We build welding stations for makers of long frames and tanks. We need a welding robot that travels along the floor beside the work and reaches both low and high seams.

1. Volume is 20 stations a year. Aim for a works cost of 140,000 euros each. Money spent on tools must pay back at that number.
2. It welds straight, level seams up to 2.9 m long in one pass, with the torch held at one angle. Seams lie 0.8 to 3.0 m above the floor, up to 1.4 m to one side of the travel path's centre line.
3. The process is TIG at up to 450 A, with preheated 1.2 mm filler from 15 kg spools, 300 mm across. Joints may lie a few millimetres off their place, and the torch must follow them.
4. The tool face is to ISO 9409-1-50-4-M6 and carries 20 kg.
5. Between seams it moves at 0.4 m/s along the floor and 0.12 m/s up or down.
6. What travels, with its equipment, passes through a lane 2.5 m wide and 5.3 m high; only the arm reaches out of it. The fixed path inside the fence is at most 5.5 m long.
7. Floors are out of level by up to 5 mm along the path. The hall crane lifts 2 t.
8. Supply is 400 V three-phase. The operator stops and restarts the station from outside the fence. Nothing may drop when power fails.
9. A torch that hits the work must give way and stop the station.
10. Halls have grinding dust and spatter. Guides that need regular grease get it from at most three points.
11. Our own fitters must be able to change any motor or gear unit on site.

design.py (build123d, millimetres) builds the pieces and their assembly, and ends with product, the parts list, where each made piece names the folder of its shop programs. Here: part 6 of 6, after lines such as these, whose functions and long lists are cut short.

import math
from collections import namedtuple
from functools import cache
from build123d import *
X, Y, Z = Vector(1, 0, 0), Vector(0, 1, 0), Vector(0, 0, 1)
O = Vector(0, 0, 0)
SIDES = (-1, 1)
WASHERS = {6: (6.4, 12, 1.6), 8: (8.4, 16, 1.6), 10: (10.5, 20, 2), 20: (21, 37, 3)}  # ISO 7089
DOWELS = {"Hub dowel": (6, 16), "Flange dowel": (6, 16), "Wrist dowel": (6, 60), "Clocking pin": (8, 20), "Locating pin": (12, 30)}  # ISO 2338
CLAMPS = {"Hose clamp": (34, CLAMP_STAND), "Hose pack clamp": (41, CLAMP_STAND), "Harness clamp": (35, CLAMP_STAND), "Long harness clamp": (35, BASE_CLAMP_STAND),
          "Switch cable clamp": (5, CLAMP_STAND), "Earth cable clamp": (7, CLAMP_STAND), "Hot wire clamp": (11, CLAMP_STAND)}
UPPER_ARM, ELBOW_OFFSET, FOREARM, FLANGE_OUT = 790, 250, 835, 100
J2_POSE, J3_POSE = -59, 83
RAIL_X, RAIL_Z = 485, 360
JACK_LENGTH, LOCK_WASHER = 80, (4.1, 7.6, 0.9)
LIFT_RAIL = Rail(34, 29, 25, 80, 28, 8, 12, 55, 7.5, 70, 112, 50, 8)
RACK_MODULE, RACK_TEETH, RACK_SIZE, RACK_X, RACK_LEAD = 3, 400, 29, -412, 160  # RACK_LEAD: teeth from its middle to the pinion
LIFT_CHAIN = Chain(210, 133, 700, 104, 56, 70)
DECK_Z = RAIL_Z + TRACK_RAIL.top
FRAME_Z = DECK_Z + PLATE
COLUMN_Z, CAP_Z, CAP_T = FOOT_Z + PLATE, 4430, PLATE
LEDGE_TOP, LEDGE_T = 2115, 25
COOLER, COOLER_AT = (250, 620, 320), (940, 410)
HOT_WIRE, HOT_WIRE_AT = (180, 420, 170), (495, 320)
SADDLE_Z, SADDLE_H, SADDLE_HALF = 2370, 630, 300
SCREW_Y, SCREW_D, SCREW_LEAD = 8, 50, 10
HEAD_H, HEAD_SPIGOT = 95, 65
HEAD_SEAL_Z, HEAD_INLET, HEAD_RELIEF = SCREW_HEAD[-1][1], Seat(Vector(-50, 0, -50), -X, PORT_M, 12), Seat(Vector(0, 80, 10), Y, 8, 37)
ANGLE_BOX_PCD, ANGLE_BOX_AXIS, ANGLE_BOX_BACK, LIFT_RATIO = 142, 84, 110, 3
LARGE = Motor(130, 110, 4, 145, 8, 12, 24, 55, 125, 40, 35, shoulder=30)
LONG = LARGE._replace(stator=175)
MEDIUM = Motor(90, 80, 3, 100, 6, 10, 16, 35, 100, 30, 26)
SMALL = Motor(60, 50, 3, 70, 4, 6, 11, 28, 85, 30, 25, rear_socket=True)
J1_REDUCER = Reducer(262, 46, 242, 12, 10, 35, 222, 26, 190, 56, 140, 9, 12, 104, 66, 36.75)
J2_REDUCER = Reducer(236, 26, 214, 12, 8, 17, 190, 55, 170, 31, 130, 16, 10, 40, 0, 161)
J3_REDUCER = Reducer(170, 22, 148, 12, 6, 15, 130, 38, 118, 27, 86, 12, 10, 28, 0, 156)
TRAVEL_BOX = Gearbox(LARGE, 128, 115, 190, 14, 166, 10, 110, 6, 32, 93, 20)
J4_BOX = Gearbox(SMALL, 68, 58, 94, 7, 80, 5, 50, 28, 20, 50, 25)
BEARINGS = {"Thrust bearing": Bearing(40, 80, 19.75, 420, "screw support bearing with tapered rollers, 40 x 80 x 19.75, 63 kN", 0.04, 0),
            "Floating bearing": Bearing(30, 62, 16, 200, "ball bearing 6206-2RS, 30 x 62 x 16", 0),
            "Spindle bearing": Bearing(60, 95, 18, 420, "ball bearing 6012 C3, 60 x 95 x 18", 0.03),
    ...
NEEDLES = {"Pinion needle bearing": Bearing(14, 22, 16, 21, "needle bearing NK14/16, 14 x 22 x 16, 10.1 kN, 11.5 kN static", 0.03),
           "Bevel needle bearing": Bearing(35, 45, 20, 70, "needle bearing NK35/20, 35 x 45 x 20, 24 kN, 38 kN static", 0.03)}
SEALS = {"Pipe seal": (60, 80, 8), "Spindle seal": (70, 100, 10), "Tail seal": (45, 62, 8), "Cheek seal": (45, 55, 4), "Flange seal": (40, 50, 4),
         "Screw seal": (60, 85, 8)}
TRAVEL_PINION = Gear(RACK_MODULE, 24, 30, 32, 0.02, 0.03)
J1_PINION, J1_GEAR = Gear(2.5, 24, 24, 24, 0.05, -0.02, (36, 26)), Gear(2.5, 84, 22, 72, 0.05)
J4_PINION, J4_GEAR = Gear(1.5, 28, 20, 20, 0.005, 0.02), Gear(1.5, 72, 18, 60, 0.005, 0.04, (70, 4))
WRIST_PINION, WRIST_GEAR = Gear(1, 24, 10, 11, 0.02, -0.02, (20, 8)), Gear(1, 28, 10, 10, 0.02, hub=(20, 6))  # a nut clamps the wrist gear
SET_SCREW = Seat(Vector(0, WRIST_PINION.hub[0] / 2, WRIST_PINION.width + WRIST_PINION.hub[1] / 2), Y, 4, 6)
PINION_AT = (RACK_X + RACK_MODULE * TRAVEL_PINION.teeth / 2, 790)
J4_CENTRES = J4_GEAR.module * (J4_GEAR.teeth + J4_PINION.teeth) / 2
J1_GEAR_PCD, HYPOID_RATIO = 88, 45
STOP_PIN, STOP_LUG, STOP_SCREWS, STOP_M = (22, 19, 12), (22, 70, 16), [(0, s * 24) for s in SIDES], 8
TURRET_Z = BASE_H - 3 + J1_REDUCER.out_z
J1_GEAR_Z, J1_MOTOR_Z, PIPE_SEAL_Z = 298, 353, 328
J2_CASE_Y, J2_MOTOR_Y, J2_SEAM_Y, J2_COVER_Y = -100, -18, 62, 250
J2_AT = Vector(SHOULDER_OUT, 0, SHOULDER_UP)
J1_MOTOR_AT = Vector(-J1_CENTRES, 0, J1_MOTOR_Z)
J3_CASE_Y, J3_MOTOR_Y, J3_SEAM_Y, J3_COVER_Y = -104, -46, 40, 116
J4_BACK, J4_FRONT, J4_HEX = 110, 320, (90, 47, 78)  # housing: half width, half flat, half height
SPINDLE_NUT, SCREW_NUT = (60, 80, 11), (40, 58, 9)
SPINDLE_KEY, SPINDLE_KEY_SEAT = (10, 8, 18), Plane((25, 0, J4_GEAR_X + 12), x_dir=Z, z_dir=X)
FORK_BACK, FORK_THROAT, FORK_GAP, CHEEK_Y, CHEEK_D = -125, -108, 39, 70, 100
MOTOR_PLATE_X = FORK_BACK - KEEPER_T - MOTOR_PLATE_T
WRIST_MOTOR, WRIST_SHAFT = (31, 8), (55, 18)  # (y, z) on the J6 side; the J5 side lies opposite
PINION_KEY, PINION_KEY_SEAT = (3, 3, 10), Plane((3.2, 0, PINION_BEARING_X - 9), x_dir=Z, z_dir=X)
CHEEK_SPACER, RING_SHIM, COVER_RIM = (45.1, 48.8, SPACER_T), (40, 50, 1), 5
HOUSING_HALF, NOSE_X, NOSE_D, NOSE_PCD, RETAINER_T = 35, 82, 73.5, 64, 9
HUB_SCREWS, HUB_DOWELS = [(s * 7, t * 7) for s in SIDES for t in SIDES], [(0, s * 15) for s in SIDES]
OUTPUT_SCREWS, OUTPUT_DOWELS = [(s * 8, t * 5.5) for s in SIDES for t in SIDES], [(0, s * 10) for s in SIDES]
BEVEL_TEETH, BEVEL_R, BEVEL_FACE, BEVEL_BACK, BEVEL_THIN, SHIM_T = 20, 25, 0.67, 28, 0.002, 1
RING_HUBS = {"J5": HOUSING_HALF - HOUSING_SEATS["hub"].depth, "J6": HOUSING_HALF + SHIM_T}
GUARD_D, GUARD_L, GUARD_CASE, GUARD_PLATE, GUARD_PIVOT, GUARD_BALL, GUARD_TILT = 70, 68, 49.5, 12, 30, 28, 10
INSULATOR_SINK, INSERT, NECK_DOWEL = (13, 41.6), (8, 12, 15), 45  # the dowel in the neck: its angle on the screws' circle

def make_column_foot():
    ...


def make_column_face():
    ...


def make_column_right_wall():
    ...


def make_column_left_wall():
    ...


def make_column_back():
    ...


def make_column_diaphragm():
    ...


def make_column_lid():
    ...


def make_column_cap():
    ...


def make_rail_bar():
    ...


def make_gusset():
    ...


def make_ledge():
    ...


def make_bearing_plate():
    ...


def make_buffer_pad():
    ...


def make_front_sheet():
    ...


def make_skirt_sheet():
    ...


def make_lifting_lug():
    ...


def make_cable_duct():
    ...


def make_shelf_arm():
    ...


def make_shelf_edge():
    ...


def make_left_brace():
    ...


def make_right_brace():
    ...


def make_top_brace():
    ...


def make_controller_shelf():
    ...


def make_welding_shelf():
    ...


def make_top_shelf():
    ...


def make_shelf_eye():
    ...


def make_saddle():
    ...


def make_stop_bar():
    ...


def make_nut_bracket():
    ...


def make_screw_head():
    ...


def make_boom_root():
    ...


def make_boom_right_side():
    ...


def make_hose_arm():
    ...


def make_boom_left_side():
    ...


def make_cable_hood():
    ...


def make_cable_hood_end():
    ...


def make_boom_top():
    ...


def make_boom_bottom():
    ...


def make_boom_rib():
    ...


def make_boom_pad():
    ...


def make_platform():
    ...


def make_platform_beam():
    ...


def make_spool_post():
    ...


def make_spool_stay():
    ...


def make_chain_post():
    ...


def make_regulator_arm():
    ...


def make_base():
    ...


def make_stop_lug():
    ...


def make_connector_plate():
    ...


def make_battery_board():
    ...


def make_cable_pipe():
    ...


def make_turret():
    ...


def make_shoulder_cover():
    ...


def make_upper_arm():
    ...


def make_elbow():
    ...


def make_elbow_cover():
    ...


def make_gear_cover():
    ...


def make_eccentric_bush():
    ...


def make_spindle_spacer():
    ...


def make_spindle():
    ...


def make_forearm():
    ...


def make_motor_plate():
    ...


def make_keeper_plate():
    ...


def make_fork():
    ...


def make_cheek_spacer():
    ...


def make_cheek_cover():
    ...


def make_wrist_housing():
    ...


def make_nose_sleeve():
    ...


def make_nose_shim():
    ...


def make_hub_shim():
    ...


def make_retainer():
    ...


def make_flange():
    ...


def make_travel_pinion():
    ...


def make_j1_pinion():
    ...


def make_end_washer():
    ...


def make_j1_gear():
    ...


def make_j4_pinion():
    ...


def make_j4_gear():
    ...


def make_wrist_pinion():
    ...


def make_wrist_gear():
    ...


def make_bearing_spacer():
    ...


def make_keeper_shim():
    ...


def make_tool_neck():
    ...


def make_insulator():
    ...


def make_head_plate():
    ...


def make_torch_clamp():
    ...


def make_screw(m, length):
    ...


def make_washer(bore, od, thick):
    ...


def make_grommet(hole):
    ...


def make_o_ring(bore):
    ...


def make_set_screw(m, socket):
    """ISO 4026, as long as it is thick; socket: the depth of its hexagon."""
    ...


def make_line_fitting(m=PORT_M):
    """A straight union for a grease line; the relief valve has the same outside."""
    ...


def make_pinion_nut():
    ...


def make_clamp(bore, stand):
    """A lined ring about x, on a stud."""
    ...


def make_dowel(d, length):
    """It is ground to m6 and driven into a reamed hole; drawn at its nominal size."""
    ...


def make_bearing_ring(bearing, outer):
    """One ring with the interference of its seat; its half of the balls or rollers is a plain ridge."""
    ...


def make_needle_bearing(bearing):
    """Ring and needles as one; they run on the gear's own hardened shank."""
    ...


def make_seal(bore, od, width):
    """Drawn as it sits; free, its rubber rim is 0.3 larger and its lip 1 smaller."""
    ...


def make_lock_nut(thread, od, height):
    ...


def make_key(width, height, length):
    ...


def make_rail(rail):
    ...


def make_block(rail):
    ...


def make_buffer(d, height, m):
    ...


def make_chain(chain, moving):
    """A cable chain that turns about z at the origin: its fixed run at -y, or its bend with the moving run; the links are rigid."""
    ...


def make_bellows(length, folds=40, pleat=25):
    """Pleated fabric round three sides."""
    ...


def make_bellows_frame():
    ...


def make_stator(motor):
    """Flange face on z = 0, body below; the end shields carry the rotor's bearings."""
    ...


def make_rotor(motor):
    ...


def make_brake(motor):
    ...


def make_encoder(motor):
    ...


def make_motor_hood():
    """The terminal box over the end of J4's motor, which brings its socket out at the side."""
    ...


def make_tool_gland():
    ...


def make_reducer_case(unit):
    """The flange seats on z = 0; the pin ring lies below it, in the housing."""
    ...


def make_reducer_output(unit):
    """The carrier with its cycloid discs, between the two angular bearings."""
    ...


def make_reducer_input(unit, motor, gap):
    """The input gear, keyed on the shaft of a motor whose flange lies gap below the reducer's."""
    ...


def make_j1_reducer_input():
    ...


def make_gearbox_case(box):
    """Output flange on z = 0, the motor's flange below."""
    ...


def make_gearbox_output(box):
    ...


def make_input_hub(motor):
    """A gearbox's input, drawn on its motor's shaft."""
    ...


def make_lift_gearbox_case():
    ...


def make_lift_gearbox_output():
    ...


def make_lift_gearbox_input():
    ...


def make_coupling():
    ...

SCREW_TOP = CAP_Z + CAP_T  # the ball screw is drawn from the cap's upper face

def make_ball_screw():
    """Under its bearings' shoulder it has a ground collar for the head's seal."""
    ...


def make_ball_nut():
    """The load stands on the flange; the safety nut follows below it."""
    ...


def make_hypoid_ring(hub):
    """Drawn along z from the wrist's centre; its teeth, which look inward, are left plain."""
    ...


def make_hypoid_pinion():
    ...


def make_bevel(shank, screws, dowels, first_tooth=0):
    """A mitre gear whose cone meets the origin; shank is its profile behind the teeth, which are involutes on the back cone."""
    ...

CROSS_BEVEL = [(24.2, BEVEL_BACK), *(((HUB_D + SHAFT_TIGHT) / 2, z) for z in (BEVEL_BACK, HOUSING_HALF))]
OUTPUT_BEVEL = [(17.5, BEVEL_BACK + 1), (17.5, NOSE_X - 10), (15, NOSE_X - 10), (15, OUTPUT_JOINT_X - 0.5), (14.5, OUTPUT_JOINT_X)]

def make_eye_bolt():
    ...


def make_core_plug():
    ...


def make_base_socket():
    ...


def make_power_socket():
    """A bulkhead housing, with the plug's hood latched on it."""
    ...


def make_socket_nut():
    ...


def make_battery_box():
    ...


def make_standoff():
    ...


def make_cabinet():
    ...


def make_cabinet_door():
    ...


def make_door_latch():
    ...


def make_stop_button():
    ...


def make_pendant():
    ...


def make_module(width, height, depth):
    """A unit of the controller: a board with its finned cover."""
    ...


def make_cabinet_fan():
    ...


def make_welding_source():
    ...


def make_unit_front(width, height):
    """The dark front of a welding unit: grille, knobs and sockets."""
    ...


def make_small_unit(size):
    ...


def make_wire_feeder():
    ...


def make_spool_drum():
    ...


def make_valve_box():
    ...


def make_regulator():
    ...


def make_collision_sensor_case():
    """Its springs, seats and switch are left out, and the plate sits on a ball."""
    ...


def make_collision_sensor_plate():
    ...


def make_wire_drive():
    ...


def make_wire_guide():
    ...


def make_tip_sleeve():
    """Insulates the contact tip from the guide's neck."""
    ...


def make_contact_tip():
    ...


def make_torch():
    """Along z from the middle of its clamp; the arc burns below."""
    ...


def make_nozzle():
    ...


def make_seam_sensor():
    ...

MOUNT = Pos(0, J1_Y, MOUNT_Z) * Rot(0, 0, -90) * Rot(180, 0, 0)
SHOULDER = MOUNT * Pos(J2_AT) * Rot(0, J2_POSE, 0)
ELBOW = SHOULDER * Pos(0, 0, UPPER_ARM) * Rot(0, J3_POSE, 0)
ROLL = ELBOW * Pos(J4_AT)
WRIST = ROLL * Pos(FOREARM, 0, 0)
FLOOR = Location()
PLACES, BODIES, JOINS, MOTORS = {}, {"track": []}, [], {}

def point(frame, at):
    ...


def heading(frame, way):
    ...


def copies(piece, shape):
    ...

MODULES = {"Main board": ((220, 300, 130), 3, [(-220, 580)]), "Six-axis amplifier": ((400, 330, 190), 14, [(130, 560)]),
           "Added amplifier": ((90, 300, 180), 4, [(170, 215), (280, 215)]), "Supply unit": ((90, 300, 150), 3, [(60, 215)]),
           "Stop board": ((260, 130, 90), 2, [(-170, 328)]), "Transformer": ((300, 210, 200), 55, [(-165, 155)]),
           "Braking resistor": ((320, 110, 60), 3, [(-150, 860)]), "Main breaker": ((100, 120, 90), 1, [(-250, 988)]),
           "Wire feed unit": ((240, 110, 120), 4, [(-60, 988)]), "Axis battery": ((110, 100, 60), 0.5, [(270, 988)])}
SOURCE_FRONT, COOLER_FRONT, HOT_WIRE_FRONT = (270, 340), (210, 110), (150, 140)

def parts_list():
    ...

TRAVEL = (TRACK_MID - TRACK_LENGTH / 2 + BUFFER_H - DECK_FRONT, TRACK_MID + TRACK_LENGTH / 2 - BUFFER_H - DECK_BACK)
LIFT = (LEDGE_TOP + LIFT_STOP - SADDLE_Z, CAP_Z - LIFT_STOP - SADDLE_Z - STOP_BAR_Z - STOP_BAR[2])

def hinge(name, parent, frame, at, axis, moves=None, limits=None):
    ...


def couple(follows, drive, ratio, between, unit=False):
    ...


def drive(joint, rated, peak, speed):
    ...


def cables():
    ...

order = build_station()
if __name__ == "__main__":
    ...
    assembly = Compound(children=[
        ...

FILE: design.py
        *copies("Travel gearbox case", make_gearbox_case(TRAVEL_BOX)),  # Travel gearbox case
        *copies("Travel gearbox input", make_input_hub(LARGE)),  # Travel gearbox input
        *copies("Large motor stator", make_stator(LARGE)),  # Large motor stator
        *copies("Large motor brake", make_brake(LARGE)),  # Large motor brake
        *copies("Large motor encoder", make_encoder(LARGE)),  # Large motor encoder
        *copies("Large motor rotor", make_rotor(LARGE)),  # Large motor rotor
        *copies("Travel pinion", make_travel_pinion()),  # Travel pinion
        *copies("Column face", make_column_face()),  # Column face
        *copies("Column diaphragm", make_column_diaphragm()),  # Column diaphragm
        *copies("Column lid", make_column_lid()),  # Column lid
        *copies("Column left wall", make_column_left_wall()),  # Column left wall
        *copies("Column right wall", make_column_right_wall()),  # Column right wall
        *copies("Column back", make_column_back()),  # Column back
        *copies("Column foot", make_column_foot()),  # Column foot
        *copies("Gusset", make_gusset()),  # Gusset
        *copies("Ledge", make_ledge()),  # Ledge
        *copies("Buffer pad", make_buffer_pad()),  # Buffer pad
        *copies("Bearing plate", make_bearing_plate()),  # Bearing plate
        *copies("Locating pin", make_dowel(*DOWELS["Locating pin"])),  # Locating pin
        *copies("Washer M20", make_washer(*WASHERS[20])),  # Washer M20
        *copies("Cable duct", make_cable_duct()),  # Cable duct
        *copies("Rail bar", make_rail_bar()),  # Rail bar
        *copies("Lifting lug", make_lifting_lug()),  # Lifting lug
        *copies("Shelf arm", make_shelf_arm()),  # Shelf arm
        *copies("Shelf edge", make_shelf_edge()),  # Shelf edge
        *copies("Left brace", make_left_brace()),  # Left brace
        *copies("Controller shelf", make_controller_shelf()),  # Controller shelf
        *copies("Shelf eye", make_shelf_eye()),  # Shelf eye
        *copies("Right brace", make_right_brace()),  # Right brace
        *copies("Welding shelf", make_welding_shelf()),  # Welding shelf
        *copies("Top shelf", make_top_shelf()),  # Top shelf
        *copies("Top brace", make_top_brace()),  # Top brace
        *copies("Grommet 70", make_grommet(70)),  # Grommet 70
        *copies("Grommet 34", make_grommet(34)),  # Grommet 34
        *copies("Lift rail", make_rail(LIFT_RAIL)),  # Lift rail
        *copies("Lift block", make_block(LIFT_RAIL)),  # Lift block

        *copies("Ball screw", make_ball_screw()),  # Ball screw
        *copies("Ball nut", make_ball_nut()),  # Ball nut
        *copies("Nut bracket", make_nut_bracket()),  # Nut bracket
        *copies("Floating bearing inner ring", make_bearing_ring(BEARINGS["Floating bearing"], outer=False)),  # Floating bearing inner ring
        *copies("Floating bearing outer ring", make_bearing_ring(BEARINGS["Floating bearing"], outer=True)),  # Floating bearing outer ring
        *copies("Column cap", make_column_cap()),  # Column cap
        *copies("Thrust bearing inner ring", make_bearing_ring(BEARINGS["Thrust bearing"], outer=False)),  # Thrust bearing inner ring
        *copies("Thrust bearing outer ring", make_bearing_ring(BEARINGS["Thrust bearing"], outer=True)),  # Thrust bearing outer ring
        *copies("Screw head", make_screw_head()),  # Screw head
        *copies("Screw seal", make_seal(*SEALS["Screw seal"])),  # Screw seal
        *copies("Relief valve", make_line_fitting(HEAD_RELIEF.d)),  # Relief valve
        *copies("Screw lock nut", make_lock_nut(*SCREW_NUT)),  # Screw lock nut
        *copies("Coupling", make_coupling()),  # Coupling
        *copies("Lift gearbox output", make_lift_gearbox_output()),  # Lift gearbox output
        *copies("Lift gearbox case", make_lift_gearbox_case()),  # Lift gearbox case
        *copies("Lift gearbox input", make_lift_gearbox_input()),  # Lift gearbox input
        *copies("Saddle", make_saddle()),  # Saddle
        *copies("Stop bar", make_stop_bar()),  # Stop bar
        *copies("Lower bellows", make_bellows(SADDLE_Z - LEDGE_TOP)),  # Lower bellows
        *copies("Bellows frame", make_bellows_frame()),  # Bellows frame
        *copies("Upper bellows", make_bellows(CAP_Z - SADDLE_Z - SADDLE_H)),  # Upper bellows
        *copies("Boom bottom", make_boom_bottom()),  # Boom bottom
        *copies("Boom rib", make_boom_rib()),  # Boom rib
        *copies("Boom left side", make_boom_left_side()),  # Boom left side
        *copies("Boom right side", make_boom_right_side()),  # Boom right side
        *copies("Boom top", make_boom_top()),  # Boom top
        *copies("Boom root", make_boom_root()),  # Boom root
        *copies("Boom pad", make_boom_pad()),  # Boom pad
        *copies("Cable hood", make_cable_hood()),  # Cable hood
        *copies("Cable hood end", make_cable_hood_end()),  # Cable hood end
        *copies("Platform beam", make_platform_beam()),  # Platform beam
        *copies("Platform", make_platform()),  # Platform
        *copies("Spool post", make_spool_post()),  # Spool post
        *copies("Spool stay", make_spool_stay()),  # Spool stay
        *copies("Chain post", make_chain_post()),  # Chain post
        *copies("Hose arm", make_hose_arm()),  # Hose arm
        *copies("Hose clamp", make_clamp(*CLAMPS["Hose clamp"])),  # Hose clamp
        *copies("Hose pack clamp", make_clamp(*CLAMPS["Hose pack clamp"])),  # Hose pack clamp
        *copies("Front sheet", make_front_sheet()),  # Front sheet
        *copies("Skirt sheet", make_skirt_sheet()),  # Skirt sheet
        *copies("Lift chain run", make_chain(LIFT_CHAIN, moving=False)),  # Lift chain run
        *copies("Lift chain bend", make_chain(LIFT_CHAIN, moving=True)),  # Lift chain bend
        *copies("Connector plate", make_connector_plate()),  # Connector plate
        *copies("Grommet 12", make_grommet(12)),  # Grommet 12
        *copies("Lock washer", make_washer(*LOCK_WASHER)),  # Lock washer
        *copies("Panel earth stud", make_screw(4, 6)),  # Panel earth stud
        *copies("Power socket", make_power_socket()),  # Power socket
        *copies("Base socket", make_base_socket()),  # Base socket
        *copies("Socket nut", make_socket_nut()),  # Socket nut
        *copies("Battery box", make_battery_box()),  # Battery box
        *copies("Standoff", make_standoff()),  # Standoff
        *copies("Battery board", make_battery_board()),  # Battery board
        *copies("Base", make_base()),  # Base
        *copies("Cable pipe", make_cable_pipe()),  # Cable pipe
        *copies("Stop lug", make_stop_lug()),  # Stop lug
        *copies("Swing stop", make_buffer(*STOP_PIN)),  # Swing stop
        *copies("O-ring 75", make_o_ring(75)),  # O-ring 75
        *copies("Clocking pin", make_dowel(*DOWELS["Clocking pin"])),  # Clocking pin
        *copies("J1 reducer case", make_reducer_case(J1_REDUCER)),  # J1 reducer case
        *copies("J1 reducer output", make_reducer_output(J1_REDUCER)),  # J1 reducer output
        *copies("J1 reducer input", make_j1_reducer_input()),  # J1 reducer input
        *copies("J1 gear", make_j1_gear()),  # J1 gear
        *copies("J1 pinion", make_j1_pinion()),  # J1 pinion
        *copies("End washer", make_end_washer()),  # End washer
        *copies("Turret", make_turret()),  # Turret
        *copies("Pipe seal", make_seal(*SEALS["Pipe seal"])),  # Pipe seal
        *copies("O-ring 222", make_o_ring(222)),  # O-ring 222
        *copies("O-ring 105", make_o_ring(105)),  # O-ring 105
        *copies("O-ring 190", make_o_ring(190)),  # O-ring 190
        *copies("J2 reducer case", make_reducer_case(J2_REDUCER)),  # J2 reducer case
        *copies("J2 reducer output", make_reducer_output(J2_REDUCER)),  # J2 reducer output
        *copies("J2 reducer input", make_reducer_input(J2_REDUCER, LARGE, J2_MOTOR_Y - J2_CASE_Y)),  # J2 reducer input
        *copies("Long motor stator", make_stator(LONG)),  # Long motor stator
        *copies("Long motor brake", make_brake(LONG)),  # Long motor brake
        *copies("Long motor encoder", make_encoder(LONG)),  # Long motor encoder
        *copies("Long motor rotor", make_rotor(LONG)),  # Long motor rotor
        *copies("Eye bolt", make_eye_bolt()),  # Eye bolt
        *copies("Harness clamp", make_clamp(*CLAMPS["Harness clamp"])),  # Harness clamp
        *copies("Grease plug", make_set_screw(8, 3.1)),  # Grease plug
        *copies("Set screw", make_set_screw(SET_SCREW.d, 1.5)),  # Set screw
        *copies("Long harness clamp", make_clamp(*CLAMPS["Long harness clamp"])),  # Long harness clamp
        *copies("Upper arm", make_upper_arm()),  # Upper arm
        *copies("Washer M10", make_washer(*WASHERS[10])),  # Washer M10
        *copies("Core plug", make_core_plug()),  # Core plug
        *copies("Grommet 48", make_grommet(48)),  # Grommet 48
        *copies("Elbow", make_elbow()),  # Elbow
        *copies("O-ring 130", make_o_ring(130)),  # O-ring 130
        *copies("J3 reducer case", make_reducer_case(J3_REDUCER)),  # J3 reducer case
        *copies("J3 reducer output", make_reducer_output(J3_REDUCER)),  # J3 reducer output
        *copies("J3 reducer input", make_reducer_input(J3_REDUCER, MEDIUM, J3_MOTOR_Y - J3_CASE_Y)),  # J3 reducer input
        *copies("Medium motor stator", make_stator(MEDIUM)),  # Medium motor stator
        *copies("Medium motor brake", make_brake(MEDIUM)),  # Medium motor brake
        *copies("Medium motor encoder", make_encoder(MEDIUM)),  # Medium motor encoder
        *copies("Medium motor rotor", make_rotor(MEDIUM)),  # Medium motor rotor
        *copies("Spindle bearing inner ring", make_bearing_ring(BEARINGS["Spindle bearing"], outer=False)),  # Spindle bearing inner ring
        *copies("Spindle bearing outer ring", make_bearing_ring(BEARINGS["Spindle bearing"], outer=True)),  # Spindle bearing outer ring
        *copies("Spindle seal", make_seal(*SEALS["Spindle seal"])),  # Spindle seal
        *copies("Spindle spacer", make_spindle_spacer()),  # Spindle spacer
        *copies("Fork", make_fork()),  # Fork
        *copies("Cheek bearing inner ring", make_bearing_ring(BEARINGS["Cheek bearing"], outer=False)),  # Cheek bearing inner ring
        *copies("Cheek bearing outer ring", make_bearing_ring(BEARINGS["Cheek bearing"], outer=True)),  # Cheek bearing outer ring
        *copies("Cheek seal", make_seal(*SEALS["Cheek seal"])),  # Cheek seal
        *copies("Pinion needle bearing", make_needle_bearing(NEEDLES["Pinion needle bearing"])),  # Pinion needle bearing
        *copies("O-ring 45", make_o_ring(45)),  # O-ring 45
        *copies("Cheek spacer", make_cheek_spacer()),  # Cheek spacer
        *copies("Motor plate", make_motor_plate()),  # Motor plate
        *copies("J5 hypoid pinion", make_hypoid_pinion()),  # J5 hypoid pinion
        *copies("Pinion bearing inner ring", make_bearing_ring(BEARINGS["Pinion bearing"], outer=False)),  # Pinion bearing inner ring
        *copies("Pinion bearing outer ring", make_bearing_ring(BEARINGS["Pinion bearing"], outer=True)),  # Pinion bearing outer ring
        *copies("Bearing spacer", make_bearing_spacer()),  # Bearing spacer
        *copies("Small motor stator", make_stator(SMALL)),  # Small motor stator
        *copies("Small motor brake", make_brake(SMALL)),  # Small motor brake
        *copies("Small motor encoder", make_encoder(SMALL)),  # Small motor encoder
        *copies("Small motor rotor", make_rotor(SMALL)),  # Small motor rotor
        *copies("Wrist pinion", make_wrist_pinion()),  # Wrist pinion
        *copies("J6 hypoid pinion", make_hypoid_pinion()),  # J6 hypoid pinion
        *copies("Keeper plate", make_keeper_plate()),  # Keeper plate
        *copies("Keeper shim", make_keeper_shim()),  # Keeper shim
        *copies("Pinion key", make_key(*PINION_KEY)),  # Pinion key
        *copies("Wrist gear", make_wrist_gear()),  # Wrist gear
        *copies("Pinion nut", make_pinion_nut()),  # Pinion nut
        *copies("Forearm", make_forearm()),  # Forearm
        *copies("Spindle", make_spindle()),  # Spindle
        *copies("Wrist dowel", make_dowel(*DOWELS["Wrist dowel"])),  # Wrist dowel
        *copies("Wrist housing", make_wrist_housing()),  # Wrist housing
        *copies("Cross bevel", make_bevel(CROSS_BEVEL, HUB_SCREWS, HUB_DOWELS)),  # Cross bevel
        *copies("Output bevel", make_bevel(OUTPUT_BEVEL, OUTPUT_SCREWS, OUTPUT_DOWELS, 180 / BEVEL_TEETH)),  # Output bevel
        *copies("Nose sleeve", make_nose_sleeve()),  # Nose sleeve
        *copies("Nose shim", make_nose_shim()),  # Nose shim
        *copies("Bevel needle bearing", make_needle_bearing(NEEDLES["Bevel needle bearing"])),  # Bevel needle bearing
        *copies("Flange bearing inner ring", make_bearing_ring(BEARINGS["Flange bearing"], outer=False)),  # Flange bearing inner ring
        *copies("Flange bearing outer ring", make_bearing_ring(BEARINGS["Flange bearing"], outer=True)),  # Flange bearing outer ring
        *copies("Retainer", make_retainer()),  # Retainer
        *copies("Flange seal", make_seal(*SEALS["Flange seal"])),  # Flange seal
        *copies("Flange", make_flange()),  # Flange
        *copies("J5 hypoid ring", make_hypoid_ring(RING_HUBS["J5"])),  # J5 hypoid ring
        *copies("Hub dowel", make_dowel(*DOWELS["Hub dowel"])),  # Hub dowel
        *copies("Hub shim", make_hub_shim()),  # Hub shim
        *copies("Shim ring", make_washer(*RING_SHIM)),  # Shim ring
        *copies("Cover bearing inner ring", make_bearing_ring(BEARINGS["Cover bearing"], outer=False)),  # Cover bearing inner ring
        *copies("Cover bearing outer ring", make_bearing_ring(BEARINGS["Cover bearing"], outer=True)),  # Cover bearing outer ring
        *copies("Cheek cover", make_cheek_cover()),  # Cheek cover
        *copies("J6 hypoid ring", make_hypoid_ring(RING_HUBS["J6"])),  # J6 hypoid ring
        *copies("Spindle key", make_key(*SPINDLE_KEY)),  # Spindle key
        *copies("J4 gear", make_j4_gear()),  # J4 gear
        *copies("Spindle lock nut", make_lock_nut(*SPINDLE_NUT)),  # Spindle lock nut
        *copies("Gear cover", make_gear_cover()),  # Gear cover
        *copies("Tail seal", make_seal(*SEALS["Tail seal"])),  # Tail seal
        *copies("Eccentric bush", make_eccentric_bush()),  # Eccentric bush
        *copies("J4 gearbox output", make_gearbox_output(J4_BOX)),  # J4 gearbox output
        *copies("J4 gearbox case", make_gearbox_case(J4_BOX)),  # J4 gearbox case
        *copies("J4 gearbox input", make_input_hub(SMALL)),  # J4 gearbox input
        *copies("Small motor hood", make_motor_hood()),  # Small motor hood
        *copies("Tool gland", make_tool_gland()),  # Tool gland
        *copies("J4 pinion", make_j4_pinion()),  # J4 pinion
        *copies("Washer M8", make_washer(*WASHERS[8])),  # Washer M8
        *copies("Shoulder cover", make_shoulder_cover()),  # Shoulder cover
        *copies("Grommet 56", make_grommet(56)),  # Grommet 56
        *copies("Elbow cover", make_elbow_cover()),  # Elbow cover
        *copies("Head plate", make_head_plate()),  # Head plate
        *copies("Wire drive", make_wire_drive()),  # Wire drive
        *copies("Wire guide", make_wire_guide()),  # Wire guide
        *copies("Tip sleeve", make_tip_sleeve()),  # Tip sleeve
        *copies("Contact tip", make_contact_tip()),  # Contact tip
        *copies("Torch clamp", make_torch_clamp()),  # Torch clamp
        *copies("Torch", make_torch()),  # Torch
        *copies("Nozzle", make_nozzle()),  # Nozzle
        *copies("Seam sensor", make_seam_sensor()),  # Seam sensor
        *copies("Hot wire clamp", make_clamp(*CLAMPS["Hot wire clamp"])),  # Hot wire clamp
        *copies("Flange dowel", make_dowel(*DOWELS["Flange dowel"])),  # Flange dowel
        *copies("Collision sensor case", make_collision_sensor_case()),  # Collision sensor case
        *copies("Collision sensor plate", make_collision_sensor_plate()),  # Collision sensor plate
        *copies("Tool neck", make_tool_neck()),  # Tool neck
        *copies("Insulator", make_insulator()),  # Insulator
        *copies("Threaded insert", make_washer(*INSERT)),  # Threaded insert
        *copies("Cabinet", make_cabinet()),  # Cabinet
        *copies("Cabinet door", make_cabinet_door()),  # Cabinet door
        *copies("Pendant", make_pendant()),  # Pendant
        *copies("Stop button", make_stop_button()),  # Stop button
        *copies("Door latch", make_door_latch()),  # Door latch
        *copies("Cabinet fan", make_cabinet_fan()),  # Cabinet fan
        *copies("Main board", make_module(*MODULES["Main board"][0])),  # Main board
        *copies("Six-axis amplifier", make_module(*MODULES["Six-axis amplifier"][0])),  # Six-axis amplifier
        *copies("Added amplifier", make_module(*MODULES["Added amplifier"][0])),  # Added amplifier
        *copies("Supply unit", make_module(*MODULES["Supply unit"][0])),  # Supply unit
        *copies("Stop board", make_module(*MODULES["Stop board"][0])),  # Stop board
        *copies("Transformer", make_module(*MODULES["Transformer"][0])),  # Transformer
        *copies("Braking resistor", make_module(*MODULES["Braking resistor"][0])),  # Braking resistor
        *copies("Main breaker", make_module(*MODULES["Main breaker"][0])),  # Main breaker
        *copies("Wire feed unit", make_module(*MODULES["Wire feed unit"][0])),  # Wire feed unit
        *copies("Axis battery", make_module(*MODULES["Axis battery"][0])),  # Axis battery
        *copies("Welding source", make_welding_source()),  # Welding source
        *copies("Welding source front", make_unit_front(*SOURCE_FRONT)),  # Welding source front
        *copies("Cooler", make_small_unit(COOLER)),  # Cooler
        *copies("Cooler front", make_unit_front(*COOLER_FRONT)),  # Cooler front
        *copies("Hot wire source", make_small_unit(HOT_WIRE)),  # Hot wire source
        *copies("Hot wire source front", make_unit_front(*HOT_WIRE_FRONT)),  # Hot wire source front
        *copies("Valve box", make_valve_box()),  # Valve box
        *copies("Wire feeder", make_wire_feeder()),  # Wire feeder
        *copies("Spool drum", make_spool_drum()),  # Spool drum
        *copies("Regulator arm", make_regulator_arm()),  # Regulator arm
        *copies("Regulator", make_regulator()),  # Regulator
        *copies("Screw M3x6", make_screw(3, 6)),  # Screw M3x6
        *copies("Screw M4x12", make_screw(4, 12)),  # Screw M4x12
        *copies("Screw M4x30", make_screw(4, 30)),  # Screw M4x30
        *copies("Screw M5x10", make_screw(5, 10)),  # Screw M5x10
        *copies("Screw M5x20", make_screw(5, 20)),  # Screw M5x20
        *copies("Screw M5x60", make_screw(5, 60)),  # Screw M5x60
        *copies("Screw M6x10", make_screw(6, 10)),  # Screw M6x10
        *copies("Screw M6x12", make_screw(6, 12)),  # Screw M6x12
        *copies("Screw M6x16", make_screw(6, 16)),  # Screw M6x16
        *copies("Screw M6x20", make_screw(6, 20)),  # Screw M6x20
        *copies("Screw M6x25", make_screw(6, 25)),  # Screw M6x25
        *copies("Screw M6x35", make_screw(6, 35)),  # Screw M6x35
        *copies("Screw M6x50", make_screw(6, 50)),  # Screw M6x50
        *copies("Screw M6x70", make_screw(6, 70)),  # Screw M6x70
        *copies("Screw M8x20", make_screw(8, 20)),  # Screw M8x20
        *copies("Screw M8x25", make_screw(8, 25)),  # Screw M8x25
        *copies("Screw M8x30", make_screw(8, 30)),  # Screw M8x30
        *copies("Screw M8x40", make_screw(8, 40)),  # Screw M8x40
        *copies("Screw M10x40", make_screw(10, 40)),  # Screw M10x40
        *copies("Screw M10x50", make_screw(10, 50)),  # Screw M10x50
        *copies("Screw M12x30", make_screw(12, 30)),  # Screw M12x30
        *copies("Screw M12x40", make_screw(12, 40)),  # Screw M12x40
        *copies("Screw M16x45", make_screw(16, 45)),  # Screw M16x45
        *copies("Screw M16x80", make_screw(16, 80)),  # Screw M16x80
        *copies("Screw M20x50", make_screw(20, 50)),  # Screw M20x50
    ])

    product = {
        "name": "Inverted welding arm on a travelling lift column",
        "yearly": 20,
        "pieces": parts_list(),
        "bodies": BODIES,
        # The welds are MAG fillets. Screws have thread locker; the gear rooms' flat joints, plugs and through threads have liquid sealant
        "joins": JOINS,
        "joints": [
            {"name": "travel", "type": "slide", "on": "track", "moves": "carriage", "at": [RAIL_X, 0, DECK_Z], "axis": [0, 1, 0], "range": TRAVEL},
            {"name": "lift", "type": "slide", "on": "carriage", "moves": "boom", "at": [0, SCREW_Y, SADDLE_Z], "axis": [0, 0, 1], "range": LIFT},
            hinge("J1", "boom", MOUNT, Z * TURRET_Z, Z, "turret", [-170, 170]),
            # J2, J3 and J5 have the bare arm's ranges; the controller's zones keep the head off boom, track and turret
            hinge("J2", "turret", SHOULDER, O, Y, "upper arm", [-100 - J2_POSE, 160 - J2_POSE]),
            hinge("J3", "upper arm", ELBOW, O, Y, "elbow", [-273 - J3_POSE, 185 - J3_POSE]),
            hinge("J4", "elbow", ROLL, X * J4_FRONT, X, "forearm", [-200, 200]),
            hinge("J5", "forearm", WRIST, O, Y, "wrist", [-180, 180]),
            hinge("J6", "wrist", WRIST, X * FLANGE_OUT, X, "flange", [-450, 450]),
            {"name": "break-away", "type": "ball", "on": "flange", "moves": "head", "at": point(WRIST, X * (FLANGE_OUT + GUARD_PIVOT)), "axis": heading(WRIST, X),
             "range": {way: [-GUARD_TILT, GUARD_TILT] for way in ("tilt", "lean", "turn")}, "holds_by": ["Collision sensor case-1", "Collision sensor plate-1"]},
            hinge("travel pinion", "carriage", FLOOR, (*PINION_AT, FRAME_Z), Z),
            hinge("travel rotor", "carriage", FLOOR, (*PINION_AT, FRAME_Z + TRAVEL_BOX.length), Z),
            hinge("lift screw", "carriage", FLOOR, (0, SCREW_Y, SCREW_TOP), Z),
            hinge("lift rotor", "carriage", FLOOR, (0, SCREW_Y + ANGLE_BOX_BACK, SCREW_TOP + HEAD_H + ANGLE_BOX_AXIS), Y),
            hinge("J1 gear", "turret", MOUNT, Z * J1_GEAR_Z, Z),
            hinge("J1 rotor", "turret", MOUNT, J1_MOTOR_AT, Z),
            hinge("J2 rotor", "turret", MOUNT, J2_AT + Y * J2_MOTOR_Y, Y),
            hinge("J3 rotor", "elbow", ELBOW, Y * J3_MOTOR_Y, Y),
            hinge("J4 pinion", "elbow", ROLL, (J4_BACK, 0, -J4_CENTRES), X),
            hinge("J4 rotor", "elbow", ROLL, (0, 0, -J4_CENTRES), X),
            hinge("cross gear", "wrist", WRIST, Y * HOUSING_HALF, Y),
            *[hinge(f"{axis} {part}", "forearm", WRIST, Vector(0, *place) * s + X * x, X)
              for s, axis in zip(SIDES, ("J5", "J6")) for part, place, x in (("pinion", WRIST_SHAFT, FORK_BACK), ("rotor", WRIST_MOTOR, MOTOR_PLATE_X))],
        ],
        "stops": [{"joint": "travel", "at": TRAVEL[0], "between": ["Deck-1", "Buffer-1"]},
                  {"joint": "travel", "at": TRAVEL[1], "between": ["Deck-1", "Buffer-3"]},
                  {"joint": "lift", "at": LIFT[0], "between": ["Nut bracket-1", "Buffer-5"]},
                  {"joint": "lift", "at": LIFT[1], "between": ["Stop bar-1", "Buffer-6"]}],
        "couples": [
            couple("travel pinion", "travel", 360 / (math.pi * RACK_MODULE * TRAVEL_PINION.teeth), ["Travel pinion-1", "Rack-1"]),
            couple("travel rotor", "travel pinion", TRAVEL_BOX.ratio, ["Travel gearbox input-1", "Travel gearbox output-1"], True),
            couple("lift screw", "lift", -360 / SCREW_LEAD, ["Ball screw-1", "Ball nut-1"], True),
            couple("lift rotor", "lift screw", LIFT_RATIO, ["Lift gearbox input-1", "Lift gearbox output-1"], True),
            couple("J1 gear", "J1", J1_REDUCER.ratio, ["J1 reducer input-1", "J1 reducer output-1"], True),
            couple("J1 rotor", "J1 gear", -J1_GEAR.teeth / J1_PINION.teeth, ["J1 pinion-1", "J1 gear-1"]),
            couple("J2 rotor", "J2", J2_REDUCER.ratio, ["J2 reducer input-1", "J2 reducer output-1"], True),
            couple("J3 rotor", "J3", -J3_REDUCER.ratio, ["J3 reducer input-1", "J3 reducer output-1"], True),
            couple("J4 pinion", "J4", -J4_GEAR.teeth / J4_PINION.teeth, ["J4 pinion-1", "J4 gear-1"]),
            couple("J4 rotor", "J4 pinion", J4_BOX.ratio, ["J4 gearbox input-1", "J4 gearbox output-1"], True),
            couple("J5 pinion", "J5", HYPOID_RATIO, ["J5 hypoid pinion-1", "J5 hypoid ring-1"], True),
            couple("J5 rotor", "J5 pinion", -WRIST_GEAR.teeth / WRIST_PINION.teeth, ["Wrist pinion-1", "Wrist gear-1"]),
            couple("cross gear", "J6", -1, ["Cross bevel-1", "Output bevel-1"]),
            # The cross gear rides on the wrist, so J6's pinion and motor also turn with J5; here they follow J6 alone
            couple("J6 pinion", "cross gear", -HYPOID_RATIO, ["J6 hypoid pinion-1", "J6 hypoid ring-1"], True),
            couple("J6 rotor", "J6 pinion", -WRIST_GEAR.teeth / WRIST_PINION.teeth, ["Wrist pinion-2", "Wrist gear-2"]),
        ],
        # Rated: motor torque x ratio x efficiency (0.95 bevel, 0.9 planetary and screw, 0.8 cycloidal, 0.75 hypoid).
        # J2
        "drives": [drive("travel", 4000, 10000, 500), drive("lift", 12900, 30000, 150), drive("J1", 800, 2400, 195), drive("J2", 1225, 3000, 175),
                   drive("J3", 495, 1230, 180), drive("J4", 90, 200, 360), drive("J5", 63, 130, 360), drive("J6", 40, 60, 550) | {"with": "J5"}],
        "slings": [[f"{name} bellows-1", "carriage", "boom"] for name in ("Upper", "Lower")],
        "tools": [{"on": "Flange-1", "at": point(WRIST, X * FLANGE_OUT), "payload_kg": 20}],
        # Supply rails, and what each cable reaches:
        #   400 V three-phase from the hall to the supply box, whose main switch cuts both feeds, then through the track chain: controller (16 A, 4 x 2.5 mm2);
        #   welding source, cooler and hot wire (32 A, four cores of 6 mm2). The work's return is four cores of 25 mm2.
        #   Protective earth: from the hall to the track's stud, through the chain to the deck's, from the cabinet to the column's, and in the power cable to the base's.
        #   560 V link of the amplifiers: travel, lift, J1 6 A (18 A peak) and J2 9 A (27 A) on 1.5 mm2; J3 3 A (9 A) on 0.75 mm2; J4 to J6 1.3 A (4 A) on 0.38 mm2.
        #   42 V, 8 A, from the wire feed unit: its two drivers run the pull drive (2 A, by the festoon) at the set speed and the feeder (4 A, by the lift chain) in step.
        #   Hot wire, 220 A: to the insulated contact tip, through the wire's stick-out to the work, and back by the work's return. Its control cable
        #   brings the set current and the start from the wire feed unit, only while the wire runs, and a two-channel enable from the stop board.
        #   24 V, 10 A, from the supply unit: eight brakes, each on its amplifier's brake output; contactors, fans, gas valve, seam sensor, switches.
        #   5 V, 2 A, from the amplifiers: eight encoders. When it is off, 6 V from the battery box, through the battery board and the signal socket,
        #   holds the arm's six; 6 V from the cabinet's axis battery, through the added amplifiers, holds those of travel and lift.
        #   Travel and lift: one hybrid cable each (power, brake, encoder) from an added amplifier. J1 to J6: the six-axis amplifier, by the
        #   power and signal cables to the base's two sockets, and from both of these one hybrid lead to each motor's socket. The power socket has
        #   40 A contacts for the phases of J1 and J2, 24 more for the other phases and the brakes, and earth; the signal socket 6 for each encoder and
        #   4 for the collision sensor.
        #   The stop buttons on cabinet and supply box, the four overtravel switches and the head's collision sensor reach the stop board on two channels;
        #   it drops the link's contactors, the brakes, the wire feed, the hot wire and the arc. The safety-rated limits of J1 to J6 trip it too.
        #   The station runs inside the hall's fence, whose gate switch and stop buttons join the stop circuit in the supply box. This stands outside the
        #   fence; its start, reset and mode key reach the stop board by the stop cable, and the cabinet's own buttons work only when that key says teach.
        "cables": cables(),  # the harness goes in before the covers, which slip over it by their slots; cable ties are left out
        "order": order,  # each weldment is machined and painted between its last weld and its first screw
        "show": [
            {"move": {"lift": 800, "J1": -70, "J2": 70, "J3": -60}, "seconds": 1.6},
            {"move": {"lift": -120, "travel": -300, "J1": -90, "J2": 95, "J3": -105, "J5": 5}, "seconds": 1.4},
            {"move": {"travel": -2000, "J1": -80, "J4": 20, "J6": -35}, "seconds": 2.6, "steady": True},
            {"move": {"lift": 250, "J1": -30, "J2": 50, "J3": -50, "J4": -40, "J5": -40, "J6": 60}, "seconds": 1.2},
            {"move": {"travel": 0, "lift": 0, "J1": 0, "J2": 0, "J3": 0, "J4": 0, "J5": 0, "J6": 0}, "seconds": 1.6},
        ],
        "stands": False,
        "mounted": [name for name in BODIES["track"] if name.startswith(("Floor pad", "Stand foot"))],  # by the hall's anchors: two M16 a pad, four M12 the stand
        "spec": {"grams": 4700000, "volts": 400},
    }
